**Hand-over after the visit to the screening lab**

They fill microplates with hand-held pipettes all day, and two people have sore wrists. They want a benchtop electronic pipettor that fills or empties all 96 wells at once and is guided by hand like a pipette.

**Work**
- Plates with a 127.76 x 85.48 mm base and wells at 9 mm. Plates with 384 wells at 4.5 mm are done in four goes.
- 10 to 300 µl a well, channels within 2% of each other at 100 µl. About 150 plates a day.
- Two plates or tip racks side by side, both in reach.
- Our own 300 µl locking tip, 55 mm long: locking ring bore 5.7 mm near its mouth, shelf 5.5 mm down, sealing ring bore 4.5 mm at 8 mm down. Each takes up to 8 N to push on and 7 N to push off.
- Tip points must rise 160 mm above the surface the plate stands on.

**User**
- Guiding force at most 10 N. Someone will rest 50 N on the grip.
- Coming down or sideways, it may press on a hand with 150 N at most. It must stay up when power fails.
- The lab changes volume range itself, without tools, pulling at most 30 N.

**Place**
- 480 mm wide, 450 mm deep with the grip, under a shelf at 620 mm. One person sets it up: 25 kg at most.
- 5 to 40 °C, wiped with 70% ethanol. 100 to 240 V through an IEC C14 inlet, USB type B, IEC 61010-1.

**Business**
We expect 300 a year at a factory cost of 5,000 euros. We are a small instrument maker with our own machine shop. Tooling money is 60,000 euros in all, and two fitters assemble with hand tools.

The designer's answer:

## What 96 tips do to the machine

Pushing on a full set of tips takes 96 x 8 = 768 N. That load, not the liquid, sizes the frame. The guiding hand may give only 10 N, so motors do the work and the hand only commands them.

The other cases are 50 N resting on the grip, an obstacle under the head, and a power cut with the carriage up.

## Choices that fix the layout

| Question | Taken | Weighed | Why it loses |
|---|---|---|---|
| What moves sideways | The tower with the head | A deck that slides under a fixed head | Two 144 mm holders at 156 mm pitch sweep 300 + 156 = 456 mm of the 480, full plates slosh, and the grip no longer follows the hand |
| Force for tips | Lift motor | Hand lever | 768 / 10 = 77:1, so 5.5 mm of tip travel needs over 420 mm of lever |
| Lift screw | Trapezoidal, 12 x 2 | Ball screw, or 12 x 3 | A ball screw runs back under the carriage's weight and needs a brake; a 12 x 3 is half as fast again, but runs back too once thread friction falls to 0.09 |
| Piston | 5 mm | 3 mm, or 6.5 mm | 3 mm needs a 42 mm stroke; 6.5 mm leaves 0.75 mm between seal seats at 9 mm pitch |
| Base plate, 10 mm | Aluminium | Steel | It adds about 6 kg and takes 21 kg to 27 |

The front rail lies under the deck, 10 mm behind the middle of the head. Tip loading therefore pulls almost straight up on it: 920 x 163 / 153 = 980 N on its two blocks. A small rail 153 mm behind steadies the tower. The foot plate's tongue reaches the front rail through a slot in the deck's rear wall. The slot leaves 25 mm for a finger at each end of the travel.

## Pressing hard, but only on purpose

The lift servo gives 0.45 N m at its peak, and a 3:1 belt makes that 1.35 N m. At a thread friction of 0.2 the thrust is 1350 / (5.5 x tan 15.0°) = about 920 N, and the carriage's weight helps.

The same thrust could crush a hand. The carriage therefore only rests on the bronze nut, which floats in a cage. On an obstacle the carriage stops and the nut sinks against two springs. After 1 mm a sensor blocks downward motion. The obstacle then feels the carriage's weight, about 60 N, and 2 x 2 N/mm x 8 mm = 32 N of spring. To press tips on, the nut has to sink the full 5 mm and press on the cage's floor. With the button on top alone, the free hand could then lie under 920 N, or 1350 / (5.5 x tan 9.2°) = about 1,500 N with the thread friction down at 0.1. So that hand holds a second button, sunk in a collar on the deck's left side. It is at least 300 mm from the first, beyond one hand's span. The lift presses by itself while both are held, and stops when either is let go. They count only if pressed within half a second of each other, so that neither can be wedged down. A second person's hand isn't guarded by them.

On its way up the carriage could crush a hand against the shelf, with 920 - 60 = 860 N or more. While the nut carries it, the lift servo is therefore limited to 0.05 N m, or 150 N mm at the screw. At a friction of 0.2 that lifts 150 / (5.5 x tan 15.0°) = 102 N, enough for the carriage's 60 N. At 0.1 it lifts 168 N, and a hand feels 168 - 60 = 108 N plus momentum. Backing the screw off after pressing tips on takes more, but lifts nothing, so the limit is off while the sensor shows the nut sunk.

The head is 91 mm in front of the screw, so tip loading puts 920 x 91 = 84 N m into the upright. A 112 x 10 mm upright alone would lean about 1.7 mm at carriage height and load the tip rows unevenly. Two 8 mm gussets stiffen it.

Sideways, the servo is limited to 0.15 N m: 150 x 2 / 6.37 = 47 N at the tower.

## A grip that feels the hand

The grip stands on an aluminium load cell with two flexures, one for up and down, one for sideways. Each sets the speed of one servo. The leaves are 20 x 1.2 mm. With 50 N at the front of the grip, bending gives 25 x 7.8 / 4.8 = 41 MPa and the lever adds 9, so 50 MPa in 6061-T6, which yields from about 240.

## 96 equal doses

A 16 mm stroke displaces π/4 x 5² x 16 = 314 µl; 2 mm more blows out. Ten microlitres is 0.51 mm, a quarter turn of the 2 mm ball screw.

Lost motion on reversal would spoil small doses:
- The ball nut is preloaded.
- Two 150 N magnets hold the piston plates to the ram, against a seal drag of 96 x 1.6 = 154 N.
- A foam pad holds the pistons' heads down.

Each O-ring sits in a 6.75 mm seat round a 5 mm piston. Its 1 mm section is squeezed to 0.875 mm, or 12%.

Pushing all tips off together would take 96 x 7 + 154 + 32 N of springs = 858 N, and the pump drive is rated for 800. The stripper plate has steps of 1.5 mm, so 32 tips go at a time: 410 N.

## Changing the range, and 384 wells

The whole head slides out to the right after a knob and a side cover come off. The ram parks 2.5 mm above the stroke, which pulls the magnets free. The head's tongues are 1:16 wedges that set its depth. A rubber pad in each groove, squeezed 0.8 mm, keeps the head seated with the cover off.

For 384 wells the head must shift 2.25 mm each way in both directions. The tower does one. For the other, the plate holder slides on its base and clicks into three places.

## Materials and processes at 300 a year

| Pieces | Material | Process | What it asks |
|---|---|---|---|
| Plates, walls, holders, cylinder block, load cell | Aluminium 6061-T6 | Milled, mostly anodised | Round inside corners, seats cut in one set-up |
| Deck, cap | Aluminium A356 | Sand cast, milled, powder coated | 1° draft, stock on the seats |
| Shroud, shoulder, front panel | Aluminium 5052-H32, 2 mm | Punched or laser cut, bent | 2 mm bend radius |
| Hood, side cover | PC-ABS V0 | Injection moulded | Drafted cores, walls of about 2.5 to 4 mm |
| Grip shells, collar, face, keys, button, cell cover | PA12 | Powder printed | Play round moving parts |
| Tip fittings, rods, studs, knob | Stainless 303 | Turned | Thread reliefs |
| Pistons | Stainless 304 | Cold headed, ground | Lead-in for the seal |
| Lift nut, guide bushes | Phosphor bronze | Milled; turned | Bore and faces square |

The deck milled from solid would start as about 11 kg of stock, so it is cast. Most of the tooling money goes to the two large mouldings. Nine small plastic parts are printed, because each would need a mould of its own. Pistons and fittings number 28,800 a year each, enough for cold heading and bar turning.

Rails, motors, screws, belts, bearings, the enclosed 24 V supply, the fused inlet with its switch, sensors, the deck's button, magnets and display are bought.

## Order of assembly

1. Rails, supply, belt anchors and earth screws go on the bottom plate.
2. The tower is built aside: foot plate, motors, screw with nut and cage, upright, gussets, top plate, front panel. It is set on the rail blocks and its belt is threaded.
3. The deck goes on with inlet, USB socket and the second button.
4. The carriage is built aside and screwed to the cross plate. Shroud, cap, hood and grip follow.
5. The head is built aside, slid in, and closed with cover and knob. The holders go on last.

## Check against the brief

| Target | Verdict |
|---|---|
| 96 wells at 9 mm, standard plate | Met: nest 128.4 x 86.2 mm for a base of 127.76 x 85.48 mm |
| 384 wells in four goes | Met: 2.25 mm each way |
| 10 to 300 µl | 314 µl at the top; the 10 µl end to be tested |
| 2% between channels | To be tested by weighing |
| 150 plates a day | Seal wear to be tested |
| Two places in reach | Met: 156 mm apart, travel 170 mm |
| Tip points 160 mm up | Met: 196 mm |
| Tips on, 768 N | Drive gives about 920 N; the deck's stiffness under it, and under the 1,500 N of a slippery thread, to be tested |
| Tips off, 7 N each | 410 N of 800; release within one 1.5 mm step to be tested |
| Guiding at most 10 N | Set to about 3 N; to be tested |
| 50 N on the grip | Load cell at 50 MPa of 240; printed shells to be tested |
| At most 150 N on a hand | About 90 N down, 47 N sideways and 108 N up, plus momentum; to be tested. While tips are pressed on, both the user's hands are on buttons. Missed then for a second person's hand: about 920 N, or 1,500 N at a thread friction of 0.1. That stays open until a screen round the two places, which isn't in the model yet, keeps the hand out |
| Stays up without power | Holds while thread friction exceeds 0.06; to be tested with its grease. Greased bronze can fall to about 0.1, too near the 0.09 that a 12 x 3 screw needs |
| Range change, no tools, 30 N | No tools: met. Pull about 20 N, to be tested. Only the 300 µl head is drawn; the buyer has to name the other ranges |
| 480 x 450 mm, shelf at 620 mm | Met: 425 x 388, and 549 high with the carriage up |
| 25 kg | Met: 21 kg |
| 100 to 240 V, C14, USB B | Met: the supply takes 100 to 240 V, and both sockets are on the deck |
| 5 to 40 °C, ethanol | To be tested, above all the mouldings round their screws |
| IEC 61010-1 | To be tested; fuse, earth bonds and a partition round the mains bay are there for it |
| 5,000 euros | Not costed; printing, casting and bought drives serve it |
| 60,000 euros of tooling | Not shown: moulds, casting patterns and heading tools have to be quoted before release |
| Two fitters, hand tools | Hours for 300 a year to be worked out |

A weak spot still open: the pull on the head varies with the squeeze of two rubber pads. If it passes 30 N, they must be squeezed less than 0.8 mm. Another: nothing trips the lift on its way up, so the limit on its servo alone guards a hand under the shelf. It needs a sensor for that direction too, or proof that the limit holds with one fault in the drive.

The second button, the 12 x 2 screw and the limit on the way up each guard a hand, so I won't release the machine until all three are tested and the screen round the two places is fitted.

design.py (build123d, millimetres) builds the pieces and their assembly, and ends with product, the parts list, where each made piece names the folder of its shop programs. Its other words: bodies: what moves as one, the first standing still; joins: how the copies of a body hold; joints: a tree, each at 0 in the pose drawn; stops: copies that meet at the end of a range; couples: gears, screws, belts and cables; followers: pushed along until they touch; springs: their two ends; cables: drawn only; order: each copy with the way it comes from, and how far; show: about six seconds of the product at work; beside: lies by the product; bends: pressed aside as the other moves; carries: the load of its use; yearly: how many are made in a year; spec: the ratings, loads, sizes and flows of such a product. Part 1 of 4:

FILE: design.py
"""Benchtop 96-channel electronic pipettor, 10 to 300 ul. The user stands at -x; the tower travels along y."""
from functools import cache
from math import ceil, cos, radians, sin, tan, pi

from build123d import *


# Base: x from the deck's back, z from the top of the bottom plate
FOOT_D, FOOT_H, PLATE_T = 20, 9, 10
PLATE_FRONT, PLATE_BACK, PLATE_HALF, PLATE_WING = -149.5, 150, 197, 204.5
DECK_DEEP, DECK_HALF, DECK_TOP, DECK_R, DECK_WALL, CEILING, DRAFT = 155, 210, 50, 9, 4, 45, 1
HEAD_X, PLACE_Y, REACH, PIN_X = -67, 78, 85, 37  # the two working places, and the end stops beyond them
PINS = [(HEAD_X + x, y) for x in (-PIN_X, PIN_X) for y in (PLACE_Y, -PLACE_Y)]
FEET = [(x, s * y) for x, y in ((-141, 198), (138, 187)) for s in (-1, 1)]
POSTS, DECK_DOWELS = [(x, s * y) for x, y in ((-137, 150), (-35, 195)) for s in (-1, 1)], [(-135, -185), (-135, 185)]
DOWEL_TIGHT, DOWEL_FREE, DOWEL_PILOT = 3.99, 4.02, 3.8  # reamed for 4 m6 pins
PARTITION_X, PARTITION_Y, PARTITION_END, PARTITION_T = -86, -158, 150, 5.5  # it shuts the mains bay off from the slot and props the deck
TONGUE_HALF, NECK_HALF = 54, 44  # the tower's tongue, and its neck in the deck's slot
SLOT_HALF, SLOT_TOP = REACH + NECK_HALF + 25, 31  # a finger's gap stays at each end
DECK_NOTCH = [(PLATE_WING + 0.5, -30), (PLATE_WING + 0.5, 0.5, 1.5), (SLOT_HALF, 0.5), (SLOT_HALF, SLOT_TOP, 6)]
USB_X, USB_Y, USB_Z = -66, -193, 32.5
USB_SCREWS, USB_LUGS, USB_PLUG = [(-12, 0), (12, 0)], [(-6, -3.25), (6, -3.25)], (0, 13)
DECK_SWITCH_X, DECK_SWITCH_Z, DECK_SWITCH_SEAT, DECK_SWITCH_L = -85, 22, 0.9, 14  # the second tip-load button, for the other hand; its seat is milled square into the left wall
INLET_X, INLET_Y, INLET_Z, INLET_WALL, ROCKER_AT = -2, -178, 13.5, 1.5, (1.5, 0, 23)
INLET_HOLE, INLET_SEAT = (27.5, -10, 29, 2.5), (INLET_Y - 17, INLET_Y + 17, -3, INLET_Z + 32)  # cut-out: width, bottom, top, radius
SUPPLY_X, SUPPLY_SCREWS = -120, [(x, y) for x in (-20, 20) for y in (-92, 92)]
EARTH, BOND, DECK_EARTH = (-50, -170), (-104, -150), (-112, -125)  # the incoming earth has a stud of its own
CLIP_AT, WALL_PLUG_AT = (134, -185), (345, 200)
GUIDES = {15: (10, 40, 4.5, 32, 42, 16, 25, 20, 4), 9: (6.5, 20, 3.5, 20, 29, 10, 15, 10, 3)}  # MGN: rail height, pitch, counterbore; block width, length, top, holes and their depth
FRONT_RAIL_X, FRONT_RAIL_L, FRONT_BLOCK_Y = -57, 276, 31
REAR_RAIL_X, REAR_RAIL_L, RECESS, REAR_BLOCK_Y = 96, 240, 2, -4
STOP_W, STOP_L, STOP_H, STOP_BOLTS = 14, 30, 26, (-8, 8)
TRAVERSE_STOPS = [(FRONT_RAIL_X - 8, s * (REACH + TONGUE_HALF + STOP_W / 2)) for s in (-1, 1)]
TIES = {"upright": [(38, 105), (35, 262)], "carriage": (40, 47)}
CHAIN_W, CHAIN_H, CHAIN_R, CHAIN_X, DUCT_Y = 13, 9, 14, -16, 104  # cable chains, and the duct under partition and rail
CHAIN_ENDS = {"base": (CHAIN_X, 86), "foot": (CHAIN_X, 42), "upright": (21 + 2 * CHAIN_R, 262), "carriage": (21, 18)}
ANCHOR_Y, ANCHOR_SLIDE, BELT_Z, BELT_W, BELT_T = 147.5, 2, 33.5, 6, 1.4  # the left anchor slides to tighten the belt
NEST_X, NEST_Y, NEST_FLOOR, HOLDER_H, HOLDER_BASE_T = 86.2, 128.4, 5, 10, 8  # SBS nest
INDEX, HOLDER_GUIDES, DETENT, DETENT_D, BALL_D = 2.25, [(-22, 0), (22, 0)], (0, 25), 2, 3  # a click each way for the rows of a 384 plate
BALL_Z = -(BALL_D ** 2 - DETENT_D ** 2) ** 0.5 / 2

# Tower: y from its middle, z from the top of its foot plate
TOWER_Y, TOWER_Z, FOOT_T = -20, 28, 12
TOWER_FRONT, TOWER_BACK, TOWER_HALF, NECK_X = 6, 148, 70, 79
SHROUD_LOW, SHOULDER_Z, NECK_Z, SHROUD_TOP, SHEET, BEND_R = -22, 418.5, 459, 479.5, 2, 2
LIP_Y, LIP_LOW, PANEL_HALF, SHOULDER_X, SHOULDER_HALF = 63, 12, 55, TOWER_BACK - 5, TOWER_HALF - SHEET - 0.05
SLOPE = Vector(SHOULDER_X - NECK_X, SHOULDER_Z - NECK_Z).normalized()
SHOULDER_L = (TOWER_BACK - SHEET - 0.05 - NECK_X) / SLOPE.X
PANEL_FLANGE, PANEL_TAB, PANEL_ENDS = 10, 20, (16, 460)
DIMPLES, DIMPLE_D, DIMPLE_H = [(43, 9), (94, 9)], 10, 4
UPRIGHT_X, UPRIGHT_T, UPRIGHT_HALF, UPRIGHT_H, GUSSET_T, TOP_T = 62, 10, 56, 467, 8, 10
SCREW_X, JACK, MOTORS, MOTOR_BOLTS = 24, (-23, -34), [(104.5, -34), (104.5, 34)], [(x, y) for x in (-15.5, 15.5) for y in (-15.5, 15.5)]
JACK_DRIVE, LIFT_DRIVE, ROLLER = (2, 16, 32), (3, 15, 45), 20  # belt pitch and teeth of the two pulleys
JACK_SEAT, TOP_SEAT, TOP_BEARING_Z = 15.985, 22.01, UPRIGHT_H + 2.5  # N7; H7 with 0.5 each way, so that the top bearing floats as the screw warms
GROOVE_Y, GROOVE_H, CABLE_HOLES = 31.5, 5.5, [(38, 16), (35, 290)]  # the leads pass under the front panel
SERVO_PLATE_T, SERVO_BOLTS, SERVO_SLIDE = 4, [(29.5, -12), (29.5, 12)], (-4, 2)  # forward to slip a belt on, back to tighten it
LIFT_LEAD, PUMP_LEAD, PULLEY_Z = 2, 2, -17.5
IDLER_X, IDLER_D, BELT_BEND = -35, 13, ROLLER / pi - 0.25 + BELT_T / 2  # two idlers wrap the belt half round the roller
IDLERS = [(IDLER_X, JACK[1] + s * (BELT_BEND + BELT_T / 2 + IDLER_D / 2)) for s in (-1, 1)]
BELT_X = IDLER_X - IDLER_D / 2  # back of the anchored belt
LIFT_RAIL_Z, LIFT_RAIL_L, LIFT_DOWN, LIFT_UP = 263, 360, 10, 195
UPRIGHT_BOLTS = [(UPRIGHT_X + UPRIGHT_T / 2, y) for y in (-20, 20)]
GUSSET_BOLTS = [(UPRIGHT_X + UPRIGHT_T / 2, z) for z in (30, 140, 250, 360)]
GUSSET_FEET = [(x, s * (UPRIGHT_HALF + GUSSET_T / 2)) for s in (1, -1) for x in (34, 132)]
HOUSING_BOLTS, HOUSING_H, THRUST_D, THRUST_W = [(30, -20), (30, 20)], 18, 22, 7  # a pair of 708 bearings, back to back
PANEL_LOW, PANEL_TOP, CAP_BOLTS = [(-20, 6), (20, 6)], [(18, -35), (18, 35)], [(-30, 5), (30, 5)]
MAIN_Z, MAIN_BOLTS, SPACER_H, PCB = 200, [(x, y) for x in (-40, 40) for y in (-40, 40)], 8, 1.6
MAIN_PLUGS = {"supply": (26, -37), "lift": (8, -37), "traverse": (-22, -37), "usb": (38, -15), "sensor": (-26, 37), "link": (15, 37)}
CAP_Z, CAP_BACK, CAP_H, LEDGE_BACK, LEDGE_HALF, LEDGE_H, CROWN = 13, 82, 11.5, 130, 66, 9, 3  # z from the top plate's underside
CAP_POSTS = [(40, -38), (40, 38)]

# Head and carriage: x and y from the middle of the head, z from the underside of its block
CARRIAGE_Z = 99
ROWS, COLUMNS, PITCH = 8, 12, 9  # wells 96
CHANNELS = [((i - (ROWS - 1) / 2) * PITCH, (j - (COLUMNS - 1) / 2) * PITCH) for j in range(COLUMNS) for i in range(ROWS)]
PISTON_D, STROKE, BLOW_OUT, EJECT, PARK = 5, 16, 2, 8, 2.5  # 314 ul; parked, the ram lets go of the head
TRAVEL = STROKE + BLOW_OUT + EJECT
HEAD_HALF, HEAD_END, BLOCK_H, SEAL_T, PISTON_PLATE_T, DRIVE_PLATE_T, PAD_ROOM = 46.5, 56, 36, 5, 8, 6, 3
BLOCK_END, TONGUE, TONGUE_H, WEDGE, FLARE, FLARE_ANGLE = HEAD_END - 0.5, 4, 12.5, 16, 10, 15  # the tongues are 1:16 wedges
WEDGE_PAD_D, WEDGE_PAD_L, WEDGE_PAD_PROUD, WEDGE_PAD_SEAT = 5, 12, 0.8, 4.8  # rubber in each groove's roof, squeezed 16 %
WEDGE_PAD_Z = TONGUE_H - WEDGE_PAD_PROUD + WEDGE_PAD_D / 2
WEDGE_PAD_NOTCH = (-3.5, 3.5, TONGUE_H - 3, WEDGE_PAD_Z + WEDGE_PAD_D / 2, 2.2)  # sides, bottom, top, radius; it backs the pad and lets it bulge
BORE_D, BORE_FLOOR, SEAT_D, SEAT_H = 5.3, 6.5, 6.75, 1.1  # O-ring 5 x 1, squeezed 12 %, in silicone grease
PISTON_Z = BLOCK_H + SEAL_T + TRAVEL
DRIVE_TOP, MAGNETS, MAGNET_D, MAGNET_H, KEEPER_T = PISTON_Z + PISTON_PLATE_T + DRIVE_PLATE_T, [(-19, 0), (19, 0)], 25, 7, 3
RAM_Z, RAM_H = DRIVE_TOP + KEEPER_T + MAGNET_H, 18
RODS, ROD_SEAT, ROD_TOP = [(x, y) for x in (-40, 40) for y in (-40, 40)], 14, BLOCK_H + SEAL_T + EJECT
HEAD_BOLTS = [(x, y) for x in (-40, 40) for y in (-50, -18, 18, 50)]
HEAD_GUIDES, RAM_GUIDES, NUT_BOLTS = [(-40, 0), (40, 0)], [(0, -40), (0, 40)], [(0, -10.5), (0, 10.5)]
PULLS, DRIVER_SLOT = [(-40, 13), (40, 13)], 1.2
STRIPPER_T, STRIPPER_STEP = 7, 1.5  # a tip is free after 1 mm, before the next step meets its own
WALL_IN, WALL_OUT, WALL_LOW, WALL_TOP, MOTOR_PLATE_T, SIDE_T = 47, 62, -6, 122, 8, 6
MOTOR_Z = WALL_TOP + MOTOR_PLATE_T
PUMP_SCREW_L = MOTOR_Z - DRIVE_TOP - 1.5
CROSS_BACK, CROSS_T, CROSS_LOW, CROSS_TOP, LIFT_BLOCKS = UPRIGHT_X - 16 - HEAD_X, 10, 4, 124, (25, 103)
LIFT_STOPS = [(-24, CARRIAGE_Z + z) for z in (CROSS_LOW - LIFT_DOWN - STOP_L / 2, CROSS_TOP + LIFT_UP + STOP_L / 2)]
LIFT_NUT_Z, LIFT_NUT_H, TRIP, LEDGE_T, TRIP_SPRINGS, TRIP_SEAT = 66, 24, 5, 8, [(0, -14), (0, 14)], 14  # the nut can sink by TRIP in its cage
CAGE_LOW, CAGE_TOP, LIFT_NUT_BOLTS = -LIFT_NUT_H / 2 - TRIP, LIFT_NUT_H / 2, [(y, z) for y in (-29.5, 29.5) for z in (-19, 14)]
WALL_BOLTS, ARM_BOLTS = [(x, z) for x in (-57, 57) for z in (35, 105)], [(CROSS_BACK - CROSS_T / 2, z) for z in (12, 64, 116)]
TOP_BOLTS, WALL_DOWELS = [(x, y) for x in (-54.5, 54.5) for y in (-30, 30)], [(x, z) for x in (-57, 57) for z in (3, 70)]
DRIVER_X, DRIVER_BOLTS = -44, [(x, y) for x in (-12, 12) for y in (-45, 45)]
DRIVER_PLUGS = {"link": (11, 23), "stepper": (11, -30), "button": (0, 44), "pump sensor": (-24, 36), "head sensor": (-24, 25), "trip sensor": (-24, 14), "gauge 1": (-24, 1), "gauge 2": (-24, -12), "handle": (-24, -31)}
SENSOR_D, LIFT_SENSOR, PUMP_SENSOR, HEAD_SENSOR, TRIP_SENSOR = 8, (-30, 410), (0, 27), (-25, 26), (0, 15.5)
HOOD_NOSE, HOOD_CORNER, HOOD_FLAT, HOOD_BACK, HOOD_LOW, HOOD_TOP, FLAT_TOP = -101, -84, -97, 70, -12.5, 189, 150
SKIN, COVER_T, CORE_DRAFT = 3, 2.5, 0.5
BULGE_Y, COVER_FRONT, COVER_LOW, COVER_TOPS = 77, -56.5, -14, (97, 102.5, 105)
HOOD_BOLT, HOOD_FEET, KNOB, PEGS = (48.5, 125), [(-54.5, -35), (-54.5, 35)], (56, 16), [(-40, 93), (56, 85)]
BUMPER, BUMPER_Y = (41, 27), BLOCK_END + 3
BUTTON_X, BUTTON_D, BUTTON_TRAVEL = -21, 66, 2
BUTTON_POSTS = [(24 * cos(radians(a)), 24 * sin(radians(a))) for a in (60, 180, 300)]
CELL_Z, CELL_HALF, CELL_FLANGE, CELL_BOLTS, CELL_FLEXURES, ARM_SCREWS = 14, 10, 24, [(-17.5, 18), (17.5, 18)], (-84, -111), [(-9, -5), (9, -5)]

# Handle: from the middle of its collar's underside
HANDLE_X, HANDLE_Z, COLLAR_H, SPINE_BOLTS, GRIP_SCREWS, BACK_SCREW = -135, 32, 10, [(-4.5, 0), (4.5, 0)], [(0, 22), (0, 50)], (0, 36)
GRIP = [(10, -14, 14, 14, 13, 13), (27, -19.5, 15.5, 15, 13, 14), (47, -24.5, 16.5, 16, 12, 15), (67, -28, 16.5, 17, 9, 15),
        (87, -30, 15, 18, 7, 15), (107, -25, 12.5, 19.5, 5, 14), (127, -17.5, 13, 21, 5, 13), (147, -10, 15, 21.5, 5, 12),
        (167, -2.5, 19, 21.5, 5, 11), (187, 5, 23, 21, 5, 10)]  # z, front, back, half width, front and back radius
HOOK = [(8, 12, 94, 129), (13, 10, 103, 119), (18, 9, 106.5, 114.5), (23, 8.5, 107.5, 113.5), (28, 8, 107, 112.5), (33.5, 7, 105.5, 111)]  # x, half width, bottom, top
SEAM = [(1, 5), (-8, 47), (-15, 88), (-6.5, 128), (14.5, 190)]
TILT, GRIP_WALL, FACE_T, FACE_LOW = 20.5, 2, 5, -23.5
FACE = Plane((-30, 0, 94), x_dir=(0, -1, 0), z_dir=(-cos(radians(TILT)), 0, sin(radians(TILT))))
KEYS = {"Eject": (-13, 17, 15, 4), "Run": (7, 22, 10, 4.5), "Select": (31, 11, 11, 5.4)}  # place along the face, width, height, radius
WHEEL_D, DISPLAY_AT, DISPLAY, KEY_BOARD_Z, KEY_TRAVEL, TOP_SCREW = 30, 61, (28, 26), -17, 0.3, 68
KEY_PLUG, KEY_BOLTS, TAILS, SPIGOT_D = (8, 2), [(-8, -2), (8, 19), (-8, 44)], [(7, 53), (8, 39)], 24.6

UP, DOWN, FRONT, BACK, RIGHT, LEFT = (0, 0, 1), (0, 0, -1), (-1, 0, 0), (1, 0, 0), (0, -1, 0), (0, 1, 0)  # as the user sees them
THREAD = {3: 0.5, 4: 0.7, 5: 0.8}
CLEAR = {3: 3.4, 4: 4.5, 5: 5.5}
CUT, ORIGIN = Mode.SUBTRACT, [(0, 0)]


def xy(points, z, at=(0, 0)):
    return [(at[0] + x, at[1] + y, z) for x, y in points]


def xz(points, y):
    return [(x, y, z) for x, z in points]


def yz(points, x, at=0):
    return [(x, y, at + z) for y, z in points]


def seats(points, way=UP):
    return [Location(Plane(p, z_dir=way)) for p in points]


def block(x0, x1, y0, y1, z0, z1, mode=Mode.ADD):
    with Locations(((x0 + x1) / 2, (y0 + y1) / 2, (z0 + z1) / 2)):
        Box(abs(x1 - x0), abs(y1 - y0), abs(z1 - z0), mode=mode)


def bosses(points, way, d, length, mode=Mode.ADD):
    """Rounds that end at the points, where their faces look along way."""
    with Locations(*seats(points, way)):
        Cylinder(d / 2, length, align=(Align.CENTER, Align.CENTER, Align.MAX), mode=mode)


def cones(points, way, d, length, mode=Mode.ADD):
    """The same with draft: d is their size at the points."""
    with Locations(*seats(points, way)):
        Cone(d / 2 + length * tan(radians(DRAFT + 0.2)), d / 2, length, align=(Align.CENTER, Align.CENTER, Align.MAX), mode=mode)


def holes(points, way, d, depth):
    bosses(points, way, d, depth, CUT)


def taps(points, way, m, depth):
    """Blind threads, with the tap drill three pitches deeper."""
    holes(points, way, m, depth)
    holes(points, way, m - THREAD[m], depth + 3 * THREAD[m])


def dowel_holes(points, way, d, depth):
    holes(points, way, d, depth)
    holes(points, way, DOWEL_PILOT, depth + 1.5)


def slots(points, w, travel, z0, z1, turn=0):
    with BuildSketch(Plane.XY.offset(z0), mode=Mode.PRIVATE) as s, Locations(*points):
        SlotCenterToCenter(travel, w, turn)
    extrude(s.sketch, z1 - z0, UP, mode=CUT)


def counterbores(points, way, m, depth, sunk):
    holes(points, way, CLEAR[m], depth)
    holes(points, way, 2 * m, sunk)


def countersinks(points, way, m, depth):
    with Locations(*seats(points, way)):
        CounterSinkHole(CLEAR[m] / 2, 1.12 * m, depth, 90)


def outline(points, plane=Plane.XY):
    """A polygon; a third number rounds that corner."""
    with BuildSketch(plane) as s:
        with BuildLine():
            Polyline([p[:2] for p in points], close=True)
        make_face()
        for x, y, r in (p for p in points if len(p) == 3):
            fillet(s.vertices().sort_by_distance((x, y, 0))[0], r)
    return s.sketch


def pad(x0, x1, y0, y1, r, plane=Plane.XY):
    return outline([(x0, y0, r), (x1, y0, r), (x1, y1, r), (x0, y1, r)], plane)


def mirrored(half):
    return half + [(p[0], -p[1], *p[2:]) for p in half[::-1]]


def turned(profile):
    with BuildPart() as p:
        revolve(outline(profile, Plane.XZ), Axis.Z)
    return p.part


def sleeve(bore, d, length):
    return turned([(bore / 2, 0), (d / 2, 0), (d / 2, length), (bore / 2, length)])


def slotted(profile):
    """A turned part that a screwdriver drives."""
    top = max(z for _, z in profile)
    with BuildPart() as p:
        add(turned(profile))
        block(-6, 6, -0.5, 0.5, top - DRIVER_SLOT, top, CUT)
    return p.part


def rail_holes(size, length):
    pitch = GUIDES[size][1]
    count = ceil(length / pitch)
    return [(0, (k - (count - 1) / 2) * pitch) for k in range(count)]


def block_holes(size, places):
    across, along = GUIDES[size][6:8]
    return [(s * across / 2, y + t * along / 2) for y in places for s in (-1, 1) for t in (-1, 1)]


FRONT_BLOCK_BOLTS, REAR_BLOCK_BOLTS, LIFT_BLOCK_BOLTS = block_holes(15, (-FRONT_BLOCK_Y, FRONT_BLOCK_Y)), block_holes(9, (REAR_BLOCK_Y,)), block_holes(15, LIFT_BLOCKS)
ANCHORS = [(BELT_X, s * ANCHOR_Y) for s in (-1, 1)]
ANCHOR_TAPS = [(4, 0), (13, 0)]
ANCHOR_BOLTS = [(x + dx, y) for x, y in ANCHORS for dx, _ in ANCHOR_TAPS]
CLAMP_BOLTS = [(0, -5.5), (0, 5.5)]
TRAVERSE_STOP_BOLTS, LIFT_STOP_BOLTS = [(x + d, y) for x, y in TRAVERSE_STOPS for d in STOP_BOLTS], [(y, z + d) for y, z in LIFT_STOPS for d in STOP_BOLTS]


# ---- Base
def make_bottom_plate():
    with BuildPart() as p:
        extrude(outline(mirrored([(PLATE_FRONT, PLATE_WING, 5), (-2, PLATE_WING, 8), (6, PLATE_HALF, 10), (PLATE_BACK, PLATE_HALF, 10)])), PLATE_T, DOWN)
        with BuildSketch(), Locations((REAR_RAIL_X, 0)):
            RectangleRounded(10, REAR_RAIL_L + 20, 4.5)
        extrude(amount=-RECESS, mode=CUT)
        holes(xy(rail_holes(15, FRONT_RAIL_L), 0, (FRONT_RAIL_X, 0)) + xy(rail_holes(9, REAR_RAIL_L), 0, (REAR_RAIL_X, 0)) + xy(SUPPLY_SCREWS, 0, (SUPPLY_X, 0)) + xy([CHAIN_ENDS["base"]], 0), UP, 3, PLATE_T)
        holes(xy(FEET + [EARTH, BOND], 0), UP, 4, PLATE_T)
        holes(xy(DECK_DOWELS, 0), UP, DOWEL_TIGHT, PLATE_T)
        holes(xy(TRAVERSE_STOP_BOLTS, 0), UP, 5, PLATE_T)
        holes(xy(POSTS + ANCHOR_BOLTS[:2], 0), UP, CLEAR[4], PLATE_T)
        slots(ANCHOR_BOLTS[2:], CLEAR[4], 2 * ANCHOR_SLIDE, -PLATE_T, 0, 90)
        slots([(-66, DUCT_Y)], 11, 70, -GROOVE_H, 0)
    return p.part


@cache
def deck_casting(stock=0):
    """The shell as cast, with stock on its top, posts and partition."""
    x0, x1, y0, y1 = (v + s * PARTITION_T / 2 for v in (PARTITION_X, PARTITION_Y) for s in (-1, 1))
    with BuildPart() as room:
        extrude(pad(DECK_WALL - DECK_DEEP, -DECK_WALL, DECK_WALL - DECK_HALF, DECK_HALF - DECK_WALL, DECK_R - DECK_WALL + 1, Plane.XY.offset(-PLATE_T)), CEILING + PLATE_T, taper=DRAFT)
        partition = outline([(3, y1), (x1, y1, 3), (x1, PARTITION_END, 2.5), (x0, PARTITION_END, 2.5), (x0, y0, 8.5), (3, y0)], Plane.XY.offset(CEILING))
        extrude(partition, CEILING + stock, DOWN, taper=DRAFT, mode=CUT)
        fillet(room.edges().sort_by_distance((-DECK_WALL, PARTITION_Y, CEILING / 2))[:2], 2)
        fillet(room.edges().group_by(Axis.Z)[-1], 2)
    with BuildPart() as p:
        extrude(pad(-DECK_DEEP, 0, -DECK_HALF, DECK_HALF, DECK_R, Plane.XY.offset(-PLATE_T)), DECK_TOP + PLATE_T, taper=DRAFT)
        fillet(p.edges().group_by(Axis.Z)[-1], 2.5)
        lip = extrude(pad(-8, -2.5, 13 - DECK_HALF, DECK_HALF - 13, 2.5, Plane.XY.offset(DECK_TOP - 1)), 4, taper=8, mode=Mode.PRIVATE)
        add(lip.solid().fillet(1.2, lip.edges().group_by(Axis.Z)[-1]))
        add(room.part, mode=CUT)
        cones(xy(POSTS + DECK_DOWELS, -stock), DOWN, 10, CEILING + 1 + stock)
        cones(xy(PINS[:2], CEILING - 6), DOWN, 8, 7)  # the holes over the supply stay blind
        cones(xy(USB_SCREWS, USB_Z - stock, (USB_X, USB_Y)), DOWN, 8, CEILING + 1 - USB_Z + stock)
        cones(xy([DECK_EARTH], USB_Z - stock), DOWN, 9, CEILING + 1 - USB_Z + stock)
        fillet(p.faces().filter_by(Plane.XY).sort_by(SortBy.AREA)[-2:].sort_by(Axis.Z)[0].inner_wires().edges(), 2)
        if stock:
            extrude(pad(4 - DECK_DEEP, -10, 4 - DECK_HALF, DECK_HALF - 4, 6, Plane.XY.offset(DECK_TOP)), stock, taper=30)
    return p.part


def make_deck():
    with BuildPart() as p:
        add(deck_casting())
        extrude(outline(DECK_NOTCH + [(-p[0], *p[1:]) for p in DECK_NOTCH[::-1]], Plane.YZ), 9, FRONT, mode=CUT)
        extrude(pad(*INLET_SEAT, 2.5, Plane.YZ.offset(INLET_X)), 3, mode=CUT)
        w, low, high, r = INLET_HOLE
        for more, x, depth, corner in ((0, 0, 8, r), (1.3, INLET_X - INLET_WALL, 3, 3)):  # the cut-out, and lands for the barbs
            extrude(pad(INLET_Y - w / 2 - more, INLET_Y + w / 2 + more, INLET_Z + low, INLET_Z + high, corner, Plane.YZ.offset(x)), -depth, mode=CUT)
        extrude(pad(USB_X - 7, USB_X + 7, USB_Z - 1.5, USB_Z + 11.5, 1.6, Plane.XZ.offset(DECK_HALF)), -8, mode=CUT)
        holes([(DECK_SWITCH_X, DECK_HALF, DECK_SWITCH_Z)], LEFT, 26, DECK_SWITCH_SEAT)
        holes([(DECK_SWITCH_X, DECK_HALF, DECK_SWITCH_Z)], LEFT, 16, 8)
        taps(xy(PINS[:2], DECK_TOP), UP, 3, 6)
        holes(xy(PINS[2:], DECK_TOP), UP, 3, DECK_TOP - CEILING)
        dowel_holes(xy(DECK_DOWELS, 0), DOWN, DOWEL_FREE, 7)
        taps(xy(POSTS, 0), DOWN, 4, 12)
        taps(xy([DECK_EARTH], USB_Z), DOWN, 4, 9)
        taps(xy(USB_SCREWS, USB_Z, (USB_X, USB_Y)), DOWN, 3, 6)
    return p.part


M3_END = [(1.15, 0), (1.15, -1), (1.5, -1), (1.5, -4.6), (1.1, -5), (0, -5)]
PIN = [(0, 6), (1.2, 6), (2.45, 4.5), (2.45, 0), *M3_END]


def make_deck_pin():
    return slotted(PIN)


def make_end_stop():  # it takes the stalled drive
    with BuildPart() as p:
        block(-STOP_W / 2, STOP_W / 2, -STOP_L / 2, STOP_L / 2, 0, STOP_H)
        counterbores([(0, y, STOP_H) for y in STOP_BOLTS], UP, 5, STOP_H, 5)
    return p.part


def make_belt_anchor():
    with BuildPart() as p:
        block(0, 17, -6, 6, 0, BELT_Z + 9.5)
        taps(xy(ANCHOR_TAPS, 0), DOWN, 4, 12)
        taps(yz(CLAMP_BOLTS, 0, BELT_Z), FRONT, 3, 7)
    return p.part


def make_belt_clamp():
    with BuildPart() as p:
        extrude(pad(-6, 6, -9.5, 9.5, 1.5), 2)
        holes(xy(CLAMP_BOLTS, 2), UP, CLEAR[3], 2)
    return p.part


def make_holder_base():  # it lies on two pins, either way round
    t = HOLDER_BASE_T
    with BuildPart() as p:
        extrude(pad(-46, 46, -60, 60, 6), t)
        holes(xy([(-PIN_X, 0), (PIN_X, 0)], 0), DOWN, 5.1, 6.5)
        slots(HOLDER_GUIDES, 4.05, 2 * INDEX, 0, t)
        slots(HOLDER_GUIDES, 8, 2 * INDEX, 0, t - 3.9)
        holes(xy([DETENT], t), UP, DOWEL_TIGHT, t)
    return p.part


def make_plate_holder():
    """SBS nest that slides on its base"""
    with BuildPart() as p:
        extrude(pad(-52, 52, -72, 72, 6), HOLDER_H)
        top = Plane.XY.offset(HOLDER_H)
        with BuildSketch(top):
            Rectangle(NEST_X, NEST_Y)
        extrude(amount=NEST_FLOOR - HOLDER_H, mode=CUT)
        chamfer(p.faces().sort_by(Axis.Z)[-1].inner_wires()[0].edges(), 1)
        holes(xy([(s * NEST_X / 2, t * NEST_Y / 2) for s in (-1, 1) for t in (-1, 1)], HOLDER_H), UP, 8, HOLDER_H - NEST_FLOOR)
        block(-53, 53, -20, 20, NEST_FLOOR, HOLDER_H, CUT)
        holes(xy(HOLDER_GUIDES, NEST_FLOOR), UP, 3, NEST_FLOOR)
        with Locations(*xy([(-INDEX, 0), (0, 0), (INDEX, 0)], DETENT_D / 4, DETENT)):
            Cone(DETENT_D / 2, 0, DETENT_D / 2, mode=CUT)
    return p.part


def board(x0, x1, y0, y1, bolts, d=3.2):
    with BuildPart() as p:
        extrude(pad(x0, x1, y0, y1, 2), PCB)
        holes(xy(bolts, PCB), UP, d, PCB)
    return p.part


def make_usb_board():
    with BuildPart() as p:
        add(board(-17, 17, -10, 18, USB_SCREWS))
        holes(xy(USB_LUGS, PCB), UP, 2.3, PCB)
    return p.part


# ---- Tower
def make_foot_plate():
    with BuildPart() as p:
        extrude(outline(mirrored([(-74.5, TONGUE_HALF, 4), (-9, TONGUE_HALF, 3), (-9, NECK_HALF, 6), (12, NECK_HALF, 6), (12, 66, 4), (143, 66, 4)])), FOOT_T, DOWN)
        slots([(0, GROOVE_Y)], 11, 30, -GROOVE_H, 0)
        holes(xy([(SCREW_X, 0)], 0), UP, 18, FOOT_T)
        holes(xy([CHAIN_ENDS["foot"]], 0), UP, 3, FOOT_T)
        holes(xy([JACK], 0), UP, JACK_SEAT, FOOT_T)
        holes(xy(MOTORS, 0), UP, 26, FOOT_T)
        holes(xy(HOUSING_BOLTS + IDLERS, 0) + [q for m in MOTORS for q in xy(SERVO_BOLTS, 0, m)], UP, 4, FOOT_T)
        holes(xy(GUSSET_FEET, 0), UP, CLEAR[4], FOOT_T)
        counterbores(xy(FRONT_BLOCK_BOLTS, 0, (FRONT_RAIL_X, 0)), UP, 3, FOOT_T, 3.5)
        counterbores(xy(REAR_BLOCK_BOLTS, 0, (REAR_RAIL_X, 0)), UP, 3, FOOT_T, 2.5)
        counterbores(xy(UPRIGHT_BOLTS, -FOOT_T), DOWN, 5, FOOT_T, 5.5)
    return p.part


def make_servo_plate():
    t, (slack, tight) = SERVO_PLATE_T, SERVO_SLIDE
    with BuildPart() as p:
        extrude(pad(-21, 38.5, -21, 21, 3), t)
        holes(xy(ORIGIN, t), UP, 22.2, t)
        countersinks(xy(MOTOR_BOLTS, 0), DOWN, 3, t)
        slots([(x - (slack + tight) / 2, y) for x, y in SERVO_BOLTS], CLEAR[4], tight - slack, 0, t)
    return p.part


def make_block_pad():
    with BuildPart() as p:
        block(-11, 11, REAR_BLOCK_Y - 10, REAR_BLOCK_Y + 10, 0, 8)
        holes(xy(REAR_BLOCK_BOLTS, 8), UP, CLEAR[3], 8)
    return p.part


JACK_SHAFT, JACK_FLAT = [(0, 0), (2.49, 0), (2.49, 40.6), (2.1, 41), (0, 41)], 6


def make_jack_shaft():  # a flat under each pulley's set screw
    with BuildPart() as p:
        add(turned(JACK_SHAFT))
        for z in (0, 41 - JACK_FLAT):
            block(2, 3, -3, 3, z, z + JACK_FLAT, CUT)
    return p.part


IDLER_SPACER = 4.2, 6.5, 3


def make_idler_spacer():
    return sleeve(*IDLER_SPACER)


def make_bearing_housing():
    with BuildPart() as p:
        block(TOWER_FRONT + SHEET - SCREW_X, 16, -26, 26, 0, HOUSING_H)
        holes(xy(ORIGIN, 0), DOWN, THRUST_D, 2 * THRUST_W)
        holes(xy(ORIGIN, 0), DOWN, 18, HOUSING_H)
        holes(xy(HOUSING_BOLTS, 0, (-SCREW_X, 0)), DOWN, CLEAR[4], HOUSING_H)
        taps(yz(PANEL_LOW, TOWER_FRONT + SHEET - SCREW_X), FRONT, 3, 7)
    return p.part


def make_upright():
    with BuildPart() as p:
        block(0, UPRIGHT_T, -UPRIGHT_HALF, UPRIGHT_HALF, 0, UPRIGHT_H)
        holes(yz(rail_holes(15, LIFT_RAIL_L), 0, LIFT_RAIL_Z) + yz(MAIN_BOLTS, 0, MAIN_Z) + yz(TIES["upright"] + [CHAIN_ENDS["upright"]], 0), FRONT, 3, UPRIGHT_T)
        holes(yz(LIFT_STOP_BOLTS, 0), FRONT, 5, UPRIGHT_T)
        holes(yz([LIFT_SENSOR], 0), FRONT, SENSOR_D, UPRIGHT_T)
        holes(yz(CABLE_HOLES, 0), FRONT, 20, UPRIGHT_T)
        taps(xy(UPRIGHT_BOLTS, 0, (-UPRIGHT_X, 0)), DOWN, 5, 15)
        taps(xy(UPRIGHT_BOLTS, UPRIGHT_H, (-UPRIGHT_X, 0)), UP, 5, 13)
        for way in (LEFT, RIGHT):
            taps([(x - UPRIGHT_X, way[1] * UPRIGHT_HALF, z) for x, z in GUSSET_BOLTS], way, 5, 10)
    return p.part


def make_gusset():
    with BuildPart() as p:
        extrude(outline([(28, 0), (140, 0), (140, 22), (78, 372), (UPRIGHT_X - 2, 372), (UPRIGHT_X - 2, 22, 6), (28, 22)], Plane.XZ), GUSSET_T, LEFT)
        holes(xz(GUSSET_BOLTS, 0), RIGHT, CLEAR[5], GUSSET_T)
        holes(xz(DIMPLES, 0), RIGHT, 4, GUSSET_T)
        taps([(x, GUSSET_T / 2, 0) for x, _ in GUSSET_FEET[:2]], DOWN, 4, 10)
    return p.part


def make_top_plate():  # its wings steady the shroud
    wing = TOWER_HALF - SHEET - 0.3
    with BuildPart() as p:
        extrude(outline(mirrored([(TOWER_FRONT + 4, wing), (28, wing), (28, 45, 5.5), (NECK_X - 5, 45)])), TOP_T, UP)
        holes(xy([(SCREW_X, 0)], TOP_T), UP, TOP_SEAT, 8)
        holes(xy([(SCREW_X, 0)], 0), DOWN, 18, TOP_T)
        counterbores(xy(UPRIGHT_BOLTS, TOP_T), UP, 5, TOP_T, 5.5)
        holes(xy(PANEL_TOP, 0), DOWN, 3, TOP_T)
        taps(yz(CAP_BOLTS, NECK_X - 5), BACK, 4, 9)
    return p.part


def make_main_board():
    return board(-45, 45, -45, 45, MAIN_BOLTS)


def make_shroud():
    """One sheet: back, sides with dimples, and a lip beside each slot."""
    x0, x1, y, t, r = TOWER_FRONT, TOWER_BACK, TOWER_HALF, SHEET, BEND_R
    with BuildPart() as p:
        plan = mirrored([(x1, y, r + t), (x0, y, r + t), (x0, LIP_Y), (x0 + t, LIP_Y), (x0 + t, y - t, r), (x1 - t, y - t, r)])
        extrude(outline(plan, Plane.XY.offset(SHROUD_LOW)), SHROUD_TOP - SHROUD_LOW, UP)
        extrude(outline([(x1 + 1, SHOULDER_Z), (SHOULDER_X, SHOULDER_Z), (NECK_X, NECK_Z), (NECK_X, SHROUD_TOP), (x1 + 1, SHROUD_TOP)], Plane.XZ), y + 1, both=True, mode=CUT)
        block(0, x0 + r + t + 1, -y, y, SHROUD_LOW, LIP_LOW, CUT)
        for way in (LEFT, RIGHT):
            mouths = xz(DIMPLES, way[1] * y)
            holes(mouths, way, DIMPLE_D + 2 * DIMPLE_H, t)
            with Locations(*seats(mouths, way)):
                add(turned([(CLEAR[4] / 2, -DIMPLE_H), (DIMPLE_D / 2, -DIMPLE_H), (DIMPLE_D / 2 + DIMPLE_H, 0), (DIMPLE_D / 2 + DIMPLE_H, -t), (DIMPLE_D / 2, -DIMPLE_H - t), (CLEAR[4] / 2, -DIMPLE_H - t)]))
    return p.part


def make_shoulder():
    """It is welded into the shroud along both sides and the back, and the seam is dressed flush before the coat."""
    t, r = SHEET, BEND_R
    end, under = Vector(NECK_X, NECK_Z) + SLOPE * SHOULDER_L, Vector(SLOPE.Y, -SLOPE.X) * t
    with BuildPart() as p:
        extrude(outline([tuple(end)[:2], (NECK_X, NECK_Z, r), (NECK_X, SHROUD_TOP), (NECK_X - t, SHROUD_TOP), (NECK_X - t, NECK_Z - t * (1 + SLOPE.Y) / SLOPE.X, r + t), tuple(end + under)[:2]], Plane.XZ), SHOULDER_HALF, both=True)
        fillet([e for e in p.edges() if abs(e.length - t) < 0.01 and e.center().X > SHOULDER_X], r + 0.5)
        holes(yz(CAP_BOLTS, NECK_X, UPRIGHT_H), BACK, CLEAR[4], t)
    return p.part


def make_front_panel():
    t, r, top = SHEET, BEND_R, UPRIGHT_H + TOP_T + SHEET
    with BuildPart() as p:
        extrude(outline([(0, 0.5), (0, top, r + t), (PANEL_TAB, top), (PANEL_TAB, top - t), (t, top - t, r), (t, 0.5)], Plane.XZ), PANEL_HALF - r - t - 1, both=True)
        extrude(outline(mirrored([(0, PANEL_HALF, r + t), (PANEL_FLANGE, PANEL_HALF), (PANEL_FLANGE, PANEL_HALF - t), (t, PANEL_HALF - t, r)]), Plane.XY.offset(PANEL_ENDS[0])), PANEL_ENDS[1] - PANEL_ENDS[0], UP)
        holes(yz(PANEL_LOW, 0), FRONT, CLEAR[3], t)
        holes(xy(PANEL_TOP, top, (-TOWER_FRONT, 0)), UP, CLEAR[3], t)
    return p.part


def crowned(x0, x1, half, high, r):
    with BuildPart() as p:
        extrude(pad(x0, x1, -half, half, r), high + CROWN + 1, taper=DRAFT + 0.2)
        with BuildSketch(Plane.YZ):
            with BuildLine():
                Polyline((-half, high), (-half, 0), (half, 0), (half, high))
                ThreePointArc((half, high), (0, high + CROWN), (-half, high))
            make_face()
        extrude(amount=x1, mode=Mode.INTERSECT)
        fillet(p.faces().sort_by(Axis.Z)[-1].edges(), 1.5)
    return p.part


def cap_casting():
    """As cast, with stock on its two posts and on the tongue that goes between top plate and shroud."""
    with BuildPart() as p:
        add([crowned(TOWER_FRONT, CAP_BACK, TOWER_HALF, CAP_H, 4), crowned(CAP_BACK - 10, LEDGE_BACK, LEDGE_HALF, LEDGE_H, 5)])
        extrude(pad(TOWER_FRONT + 4, NECK_X - 7, 5 - TOWER_HALF, TOWER_HALF - 5, 6), 7, taper=20, mode=CUT)
        extrude(pad(CAP_BACK + 4, LEDGE_BACK - 8, 9 - LEDGE_HALF, LEDGE_HALF - 9, 8), 5, taper=35, mode=CUT)
        fillet([e for z in (5, 7) for e in p.edges().filter_by_position(Axis.Z, z - 0.01, z + 0.01) if e.bounding_box().size.Z < 0.01], 2.5)
        cones(xy(CAP_POSTS, TOP_T - CAP_Z - 1.5), DOWN, 8, 12)
        extrude(pad(NECK_X - 6.5, NECK_X - 0.5, -42, 42, 2), -CAP_Z, taper=1.5)
    return p.part


def make_cap():
    with BuildPart() as p:
        add(cap_casting())
        block(NECK_X - 7, NECK_X - 5, -43, 43, -CAP_Z, 0, CUT)
        block(NECK_X - SHEET, NECK_X, -43, 43, -CAP_Z, 0, CUT)
        holes(xy(CAP_POSTS, -CAP_Z), DOWN, 12, TOP_T)
        holes(yz(CAP_BOLTS, NECK_X - SHEET, -CAP_Z), BACK, CLEAR[4], 3)
    return p.part


# ---- Carriage
def make_cross_plate():
    with BuildPart() as p:
        block(-CROSS_T, 0, -HEAD_END, HEAD_END, CROSS_LOW, CROSS_TOP)
        counterbores(yz(LIFT_BLOCK_BOLTS, -CROSS_T), FRONT, 3, CROSS_T, 3.5)
        counterbores(yz(LIFT_NUT_BOLTS, 0, LIFT_NUT_Z), BACK, 4, CROSS_T, 4.5)
        holes(yz([CHAIN_ENDS["carriage"]], 0), BACK, 3, CROSS_T)
        for way in (LEFT, RIGHT):
            taps([(x - CROSS_BACK, way[1] * HEAD_END, z) for x, z in ARM_BOLTS], way, 5, 11)
    return p.part


def make_lift_nut():  # Tr12x2, in lithium grease with PTFE; the cross plate keeps it from turning
    with BuildPart() as p:
        block(-10, 11.8, -21, 21, -LIFT_NUT_H / 2, LIFT_NUT_H / 2)
        holes(xy(ORIGIN, LIFT_NUT_H / 2), UP, 12, LIFT_NUT_H)
        holes(xy(TRIP_SPRINGS, -LIFT_NUT_H / 2), DOWN, 9, TRIP_SEAT)
    return p.part


def make_nut_cage():
    """The carriage only rests on the nut. On an obstacle the nut sinks against two springs, and after 1 mm, at about 90 N, a sensor cuts off the
    servo's downward steps. While both tip-load buttons are held it goes on, and presses on the lower ledge."""
    top = CAGE_TOP + LEDGE_T
    with BuildPart() as p:
        block(-13, 12, -34, 34, CAGE_LOW - LEDGE_T, top)
        extrude(pad(-25, 25, CAGE_LOW, CAGE_TOP, 4, Plane.YZ), 13, both=True, mode=CUT)
        holes(xy(ORIGIN, top), UP, 13.5, top - CAGE_LOW + LEDGE_T)
        holes(xy([TRIP_SENSOR], top), UP, SENSOR_D, LEDGE_T)
        taps(yz(LIFT_NUT_BOLTS, 12), BACK, 4, 12)
    return p.part


def wedge(y):
    """The height of the head's tongues, and of their grooves."""
    return TONGUE_H - y / WEDGE


def over_wedge(x):
    far = HEAD_END + 20
    return outline([(-far, wedge(-far)), (far, wedge(far)), (far, BLOCK_H), (-far, BLOCK_H)], Plane.YZ.offset(x))


def wall(s):
    """The head's tongue rides in at a flared mouth, on the groove's slanted floor, until it wedges under the roof; s is 1 at the back, -1 in front."""
    x0, x1 = s * WALL_IN, s * (WALL_IN + TONGUE)
    with BuildPart() as groove:
        section = outline([(x0, 0.5), (x1, TONGUE + 0.5), (x1, 20), (x0, 20)], Plane.XZ)
        extrude(section, HEAD_END, both=True)
        extrude(Pos(0, FLARE - HEAD_END, TONGUE + 0.5) * Rot(FLARE_ANGLE, 0, 0) * Pos(0, 0, -TONGUE - 0.5) * section, 15, both=True)
        extrude(over_wedge(0), WALL_OUT, both=True, mode=CUT)
    with BuildPart() as p:
        block(x0, s * WALL_OUT, -HEAD_END, HEAD_END, WALL_LOW, WALL_TOP)
        add(groove.part, mode=CUT)
        extrude(pad(*WEDGE_PAD_NOTCH, Plane.YZ.offset(x0)), TONGUE, (s, 0, 0), mode=CUT)
        holes([(x1, 0, WEDGE_PAD_Z)], (-s, 0, 0), WEDGE_PAD_SEAT, WALL_OUT - WALL_IN)
        extrude(pad(-38, 38, 36, WALL_TOP - 22, 8, Plane.YZ), WALL_OUT, both=True, mode=CUT)
        taps(xy([q for q in TOP_BOLTS if s * q[0] > 0], WALL_TOP), UP, 4, 10)
        for way in (LEFT, RIGHT):
            taps(xz([q for q in WALL_BOLTS if s * q[0] > 0], way[1] * HEAD_END), way, 5, 11)
            dowel_holes(xz([q for q in WALL_DOWELS if s * q[0] > 0], way[1] * HEAD_END), way, DOWEL_TIGHT, 7)
    return p.part


def make_rear_wall():
    return wall(1)


def make_front_wall():
    with BuildPart() as p:
        add(wall(-1))
        taps(xy(HOOD_FEET, WALL_LOW), DOWN, 3, 6)
        holes(yz(CELL_BOLTS, -WALL_OUT), FRONT, 5, WALL_OUT - WALL_IN)
    return p.part


def make_wedge_pad():  # round cord of 70 Shore A, pushed in flush; the tongue wedges under it, and is pressed onto the groove's floor
    return rod(WEDGE_PAD_D, -WEDGE_PAD_L, 0)


def side_plate(opening, way):
    with BuildPart() as p:
        extrude(outline([(-WALL_OUT, WALL_LOW), *opening, (WALL_OUT + 2, WALL_LOW), (WALL_OUT + 2, CROSS_LOW, 6), (CROSS_BACK + 3, CROSS_LOW), (CROSS_BACK + 3, CROSS_TOP),
                         (WALL_OUT, CROSS_TOP, 6), (WALL_OUT, MOTOR_Z + 4), (-WALL_OUT, MOTOR_Z + 4)], Plane.XZ), SIDE_T, LEFT)
        holes(xz(WALL_BOLTS, 0), RIGHT, CLEAR[5], SIDE_T)
        holes(xz(WALL_DOWELS, 0), RIGHT, DOWEL_FREE, SIDE_T)
        countersinks(xz(ARM_BOLTS, SIDE_T * (way == LEFT)), way, 5, SIDE_T)
        holes(xz([HOOD_BOLT], 0), RIGHT, 4, SIDE_T)
    return p.part

def make_left_plate():  # its sensor looks at the end of the seated head
    with BuildPart() as p:
        add(side_plate([], LEFT))
        holes(xz([HEAD_SENSOR], 0), RIGHT, SENSOR_D, SIDE_T)
    return p.part


def make_right_plate():  # the head slides out through it
    half = HEAD_HALF + TONGUE + 1
    with BuildPart() as p:
        add(side_plate([(-half, WALL_LOW), (-half, DRIVE_TOP + 7, 6), (half, DRIVE_TOP + 7, 6), (half, WALL_LOW)], RIGHT))
        holes(xz([KNOB], 0), RIGHT, 5, SIDE_T)
        holes(xz(PEGS, 0), RIGHT, 6, SIDE_T)
    return p.part


def make_motor_plate():
    t = MOTOR_PLATE_T
    with BuildPart() as p:
        block(-WALL_OUT, WALL_OUT, 0.5 - HEAD_END, HEAD_END - 0.5, 0, t)
        holes(xy(ORIGIN, t), UP, 22.2, 2.5)
        holes(xy(ORIGIN, t), UP, 15, t)
        holes(xy(RAM_GUIDES, t), UP, 9, t)
        holes(xy(MOTOR_BOLTS, t), UP, CLEAR[3], t)
        holes(xy(TOP_BOLTS, t), UP, CLEAR[4], t)
        holes(xy(DRIVER_BOLTS, t, (DRIVER_X, 0)) + xy([TIES["carriage"]], t), UP, 3, t)
        holes(xy([PUMP_SENSOR], t), UP, SENSOR_D, t)
    return p.part


BUSH_L = MOTOR_Z - RAM_Z - RAM_H - PARK  # its ends stop the ram
BUSH = [(3.05, 3), (6, 3), (6, 0), (4.48, 0), (4.48, 0.5 - BUSH_L), (4.2, -BUSH_L), (3.05, -BUSH_L)]


def make_guide_bush():  # its compound sets with the guides in place, so that they run free
    return turned(BUSH)


def make_ram():  # two magnets hold the head's drive plate against it with 300 N, twice the seals' drag, so that nothing has play
    with BuildPart() as p:
        extrude(outline(mirrored([(-32, 10, 6), (-8, 48, 6), (8, 48, 6), (32, 10, 6)])), RAM_H, UP)
        holes(xy(ORIGIN, RAM_H), UP, 9, RAM_H)
        holes(xy(RAM_GUIDES + MAGNETS, RAM_H), UP, 5, RAM_H)
        taps(xy(NUT_BOLTS, RAM_H), UP, 3, 7)
    return p.part


def make_driver_board():
    return board(-30, 17, -50, 50, DRIVER_BOLTS)


def make_load_cell():
    """Two parallelogram flexures with 1.2 leaves: the first feels up and down, the second sideways. Each bridge has its grids over a leaf's two roots, and gives 100 uV a newton."""
    h = CELL_HALF
    with BuildPart() as p:
        extrude(outline(mirrored([(HANDLE_X - 10, h, 4), (-WALL_OUT - 8, h, 3.1), (-WALL_OUT - 8, CELL_FLANGE), (-WALL_OUT, CELL_FLANGE)])), h, both=True)
        for plane, x in zip((Plane.XZ, Plane.XY), CELL_FLEXURES):
            with BuildSketch(plane), Locations((x, 0)):
                RectangleRounded(24, 2 * (h - 1.2), 4.2)
            extrude(amount=h + 1, both=True, mode=CUT)
        holes(yz(CELL_BOLTS, -WALL_OUT, -CELL_Z), BACK, CLEAR[5], 8)
        holes(xy(SPINE_BOLTS, h, (HANDLE_X, 0)), UP, CLEAR[4], 2 * h)
        holes(xy(SPINE_BOLTS, -h, (HANDLE_X, 0)), DOWN, 7.5, 4.5)
    return p.part


def hood_plan():
    with BuildSketch(Plane.XY.offset(HOOD_LOW)) as s:
        with BuildLine():
            ThreePointArc((HOOD_CORNER, TOWER_HALF), (HOOD_NOSE, 0), (HOOD_CORNER, -TOWER_HALF))
            Polyline((HOOD_CORNER, -TOWER_HALF), (HOOD_BACK, -TOWER_HALF), (HOOD_BACK, TOWER_HALF), (HOOD_CORNER, TOWER_HALF))
        make_face()
        fillet(s.vertices().group_by(Axis.X)[0], 6)
    return s.sketch


def cover_outline(grow, y, spare=0):
    x, (z0, z1, z2) = COVER_FRONT - grow, (z + 0.75 * grow for z in COVER_TOPS)
    with BuildSketch(Plane.XZ.offset(-y)) as s:
        with BuildLine():
            ThreePointArc((x, z0), (5, z1), (HOOD_BACK + spare, z2))
            Polyline((HOOD_BACK + spare, z2), (HOOD_BACK + spare, COVER_LOW - spare), (x, COVER_LOW - spare), (x, z0))
        make_face()
        fillet(s.vertices().sort_by_distance((x, z0, 0))[0], 6 + grow / 2)
    return s.sketch


def skin(x):
    """The hood's wall thickens toward the nose by the draft of its core."""
    return SKIN + (HOOD_BOLT[0] - x) * tan(radians(CORE_DRAFT))


def nose_flat(w):
    extrude(outline([(HOOD_NOSE - 1, COVER_LOW), (HOOD_FLAT + w, COVER_LOW), (HOOD_FLAT + w, FLAT_TOP + w), (HOOD_NOSE - 1, FLAT_TOP + w + 0.5)], Plane.XZ), 60, both=True, mode=CUT)


@cache
def hood_room():
    """The inside, which draws out to the back; a bay lies behind each bulge."""
    def drafted(half, low):
        return [pad(skin(x) - half, half - skin(x), low + skin(x), HOOD_TOP - skin(x), 1.5, Plane.YZ.offset(x)) for x in (HOOD_NOSE, HOOD_BACK + SKIN)]

    def bay(s):
        return [cover_outline(8.5, s * (TOWER_HALF - 5), SKIN), cover_outline(0.5, s * (BULGE_Y - 2), SKIN)]
    with BuildPart() as bays:
        loft(bay(1))
        loft(drafted(BULGE_Y + 0.5, 2 * COVER_LOW), mode=Mode.INTERSECT)
        loft(bay(-1))
    with BuildPart() as p:
        loft(drafted(TOWER_HALF, HOOD_LOW - 1.5))
        extrude(Pos(SKIN, 0, 0) * hood_plan(), HOOD_TOP - HOOD_LOW, UP, mode=Mode.INTERSECT)
        nose_flat(SKIN)
        block(COVER_FRONT - 1, HOOD_BACK + SKIN, 4.5 - TOWER_HALF, TOWER_HALF - 4.5, COVER_LOW - SKIN, 0)
        add(bays.part)
    return p.part


def make_hood():
    with BuildPart() as feet:  # two channels in its floor that screw under the front wall
        for x, y in HOOD_FEET:
            loft([pad(y - 6 - k, y + 6 + k, HOOD_LOW, WALL_LOW + 0.1 + k, 1, Plane.YZ.offset(at)) for at, k in ((HOOD_FLAT + 2, 0.5), (x + 5.5, 0))])
        block(-WALL_OUT - 0.2, -WALL_IN, -HEAD_END, HEAD_END, WALL_LOW, 0, CUT)
    with BuildPart() as p:
        extrude(hood_plan(), HOOD_TOP - HOOD_LOW, UP)
        fillet(p.edges().group_by(Axis.Z)[-1].sort_by(Axis.X)[:-1], 3)
        nose_flat(0)
        for s in (-1, 1):
            loft([cover_outline(9.5, s * (TOWER_HALF - 1)), cover_outline(3, s * BULGE_Y)])
        with Locations((BUTTON_X, 0, HOOD_TOP)):
            add(turned([(BUTTON_D / 2 + 0.6, 0), (BUTTON_D / 2 + 6, 0), (BUTTON_D / 2 + 3.5, 5, 2), (BUTTON_D / 2 + 0.7, 5)]))
        add(hood_room(), mode=CUT)
        extrude(cover_outline(0.5, 2 - BULGE_Y, SKIN), 2, RIGHT, mode=CUT)
        add(feet.part)
        for x, y in HOOD_FEET:
            extrude(pad(HOOD_FLAT + 4, x + 3.2, y - 3.6, y + 3.6, 1.5, Plane.XY.offset(HOOD_LOW)), 3, taper=2, mode=CUT)
        holes(xy(HOOD_FEET, HOOD_LOW), DOWN, CLEAR[3], 7)
        for way in (LEFT, RIGHT):
            countersinks(xz([HOOD_BOLT], way[1] * TOWER_HALF), way, 4, 4)
        extrude(pad(-15.5, 15.5, 1, HANDLE_Z - 4, 2, Plane.YZ.offset(HOOD_FLAT)), SKIN, mode=CUT)
        holes(yz(ARM_SCREWS, HOOD_FLAT), FRONT, 3.2, SKIN)
        holes(xy(BUTTON_POSTS, HOOD_TOP, (BUTTON_X, 0)), UP, 8, 5)
        holes([(BUTTON_X, 0, HOOD_TOP)], UP, 12, 5)
    return p.part
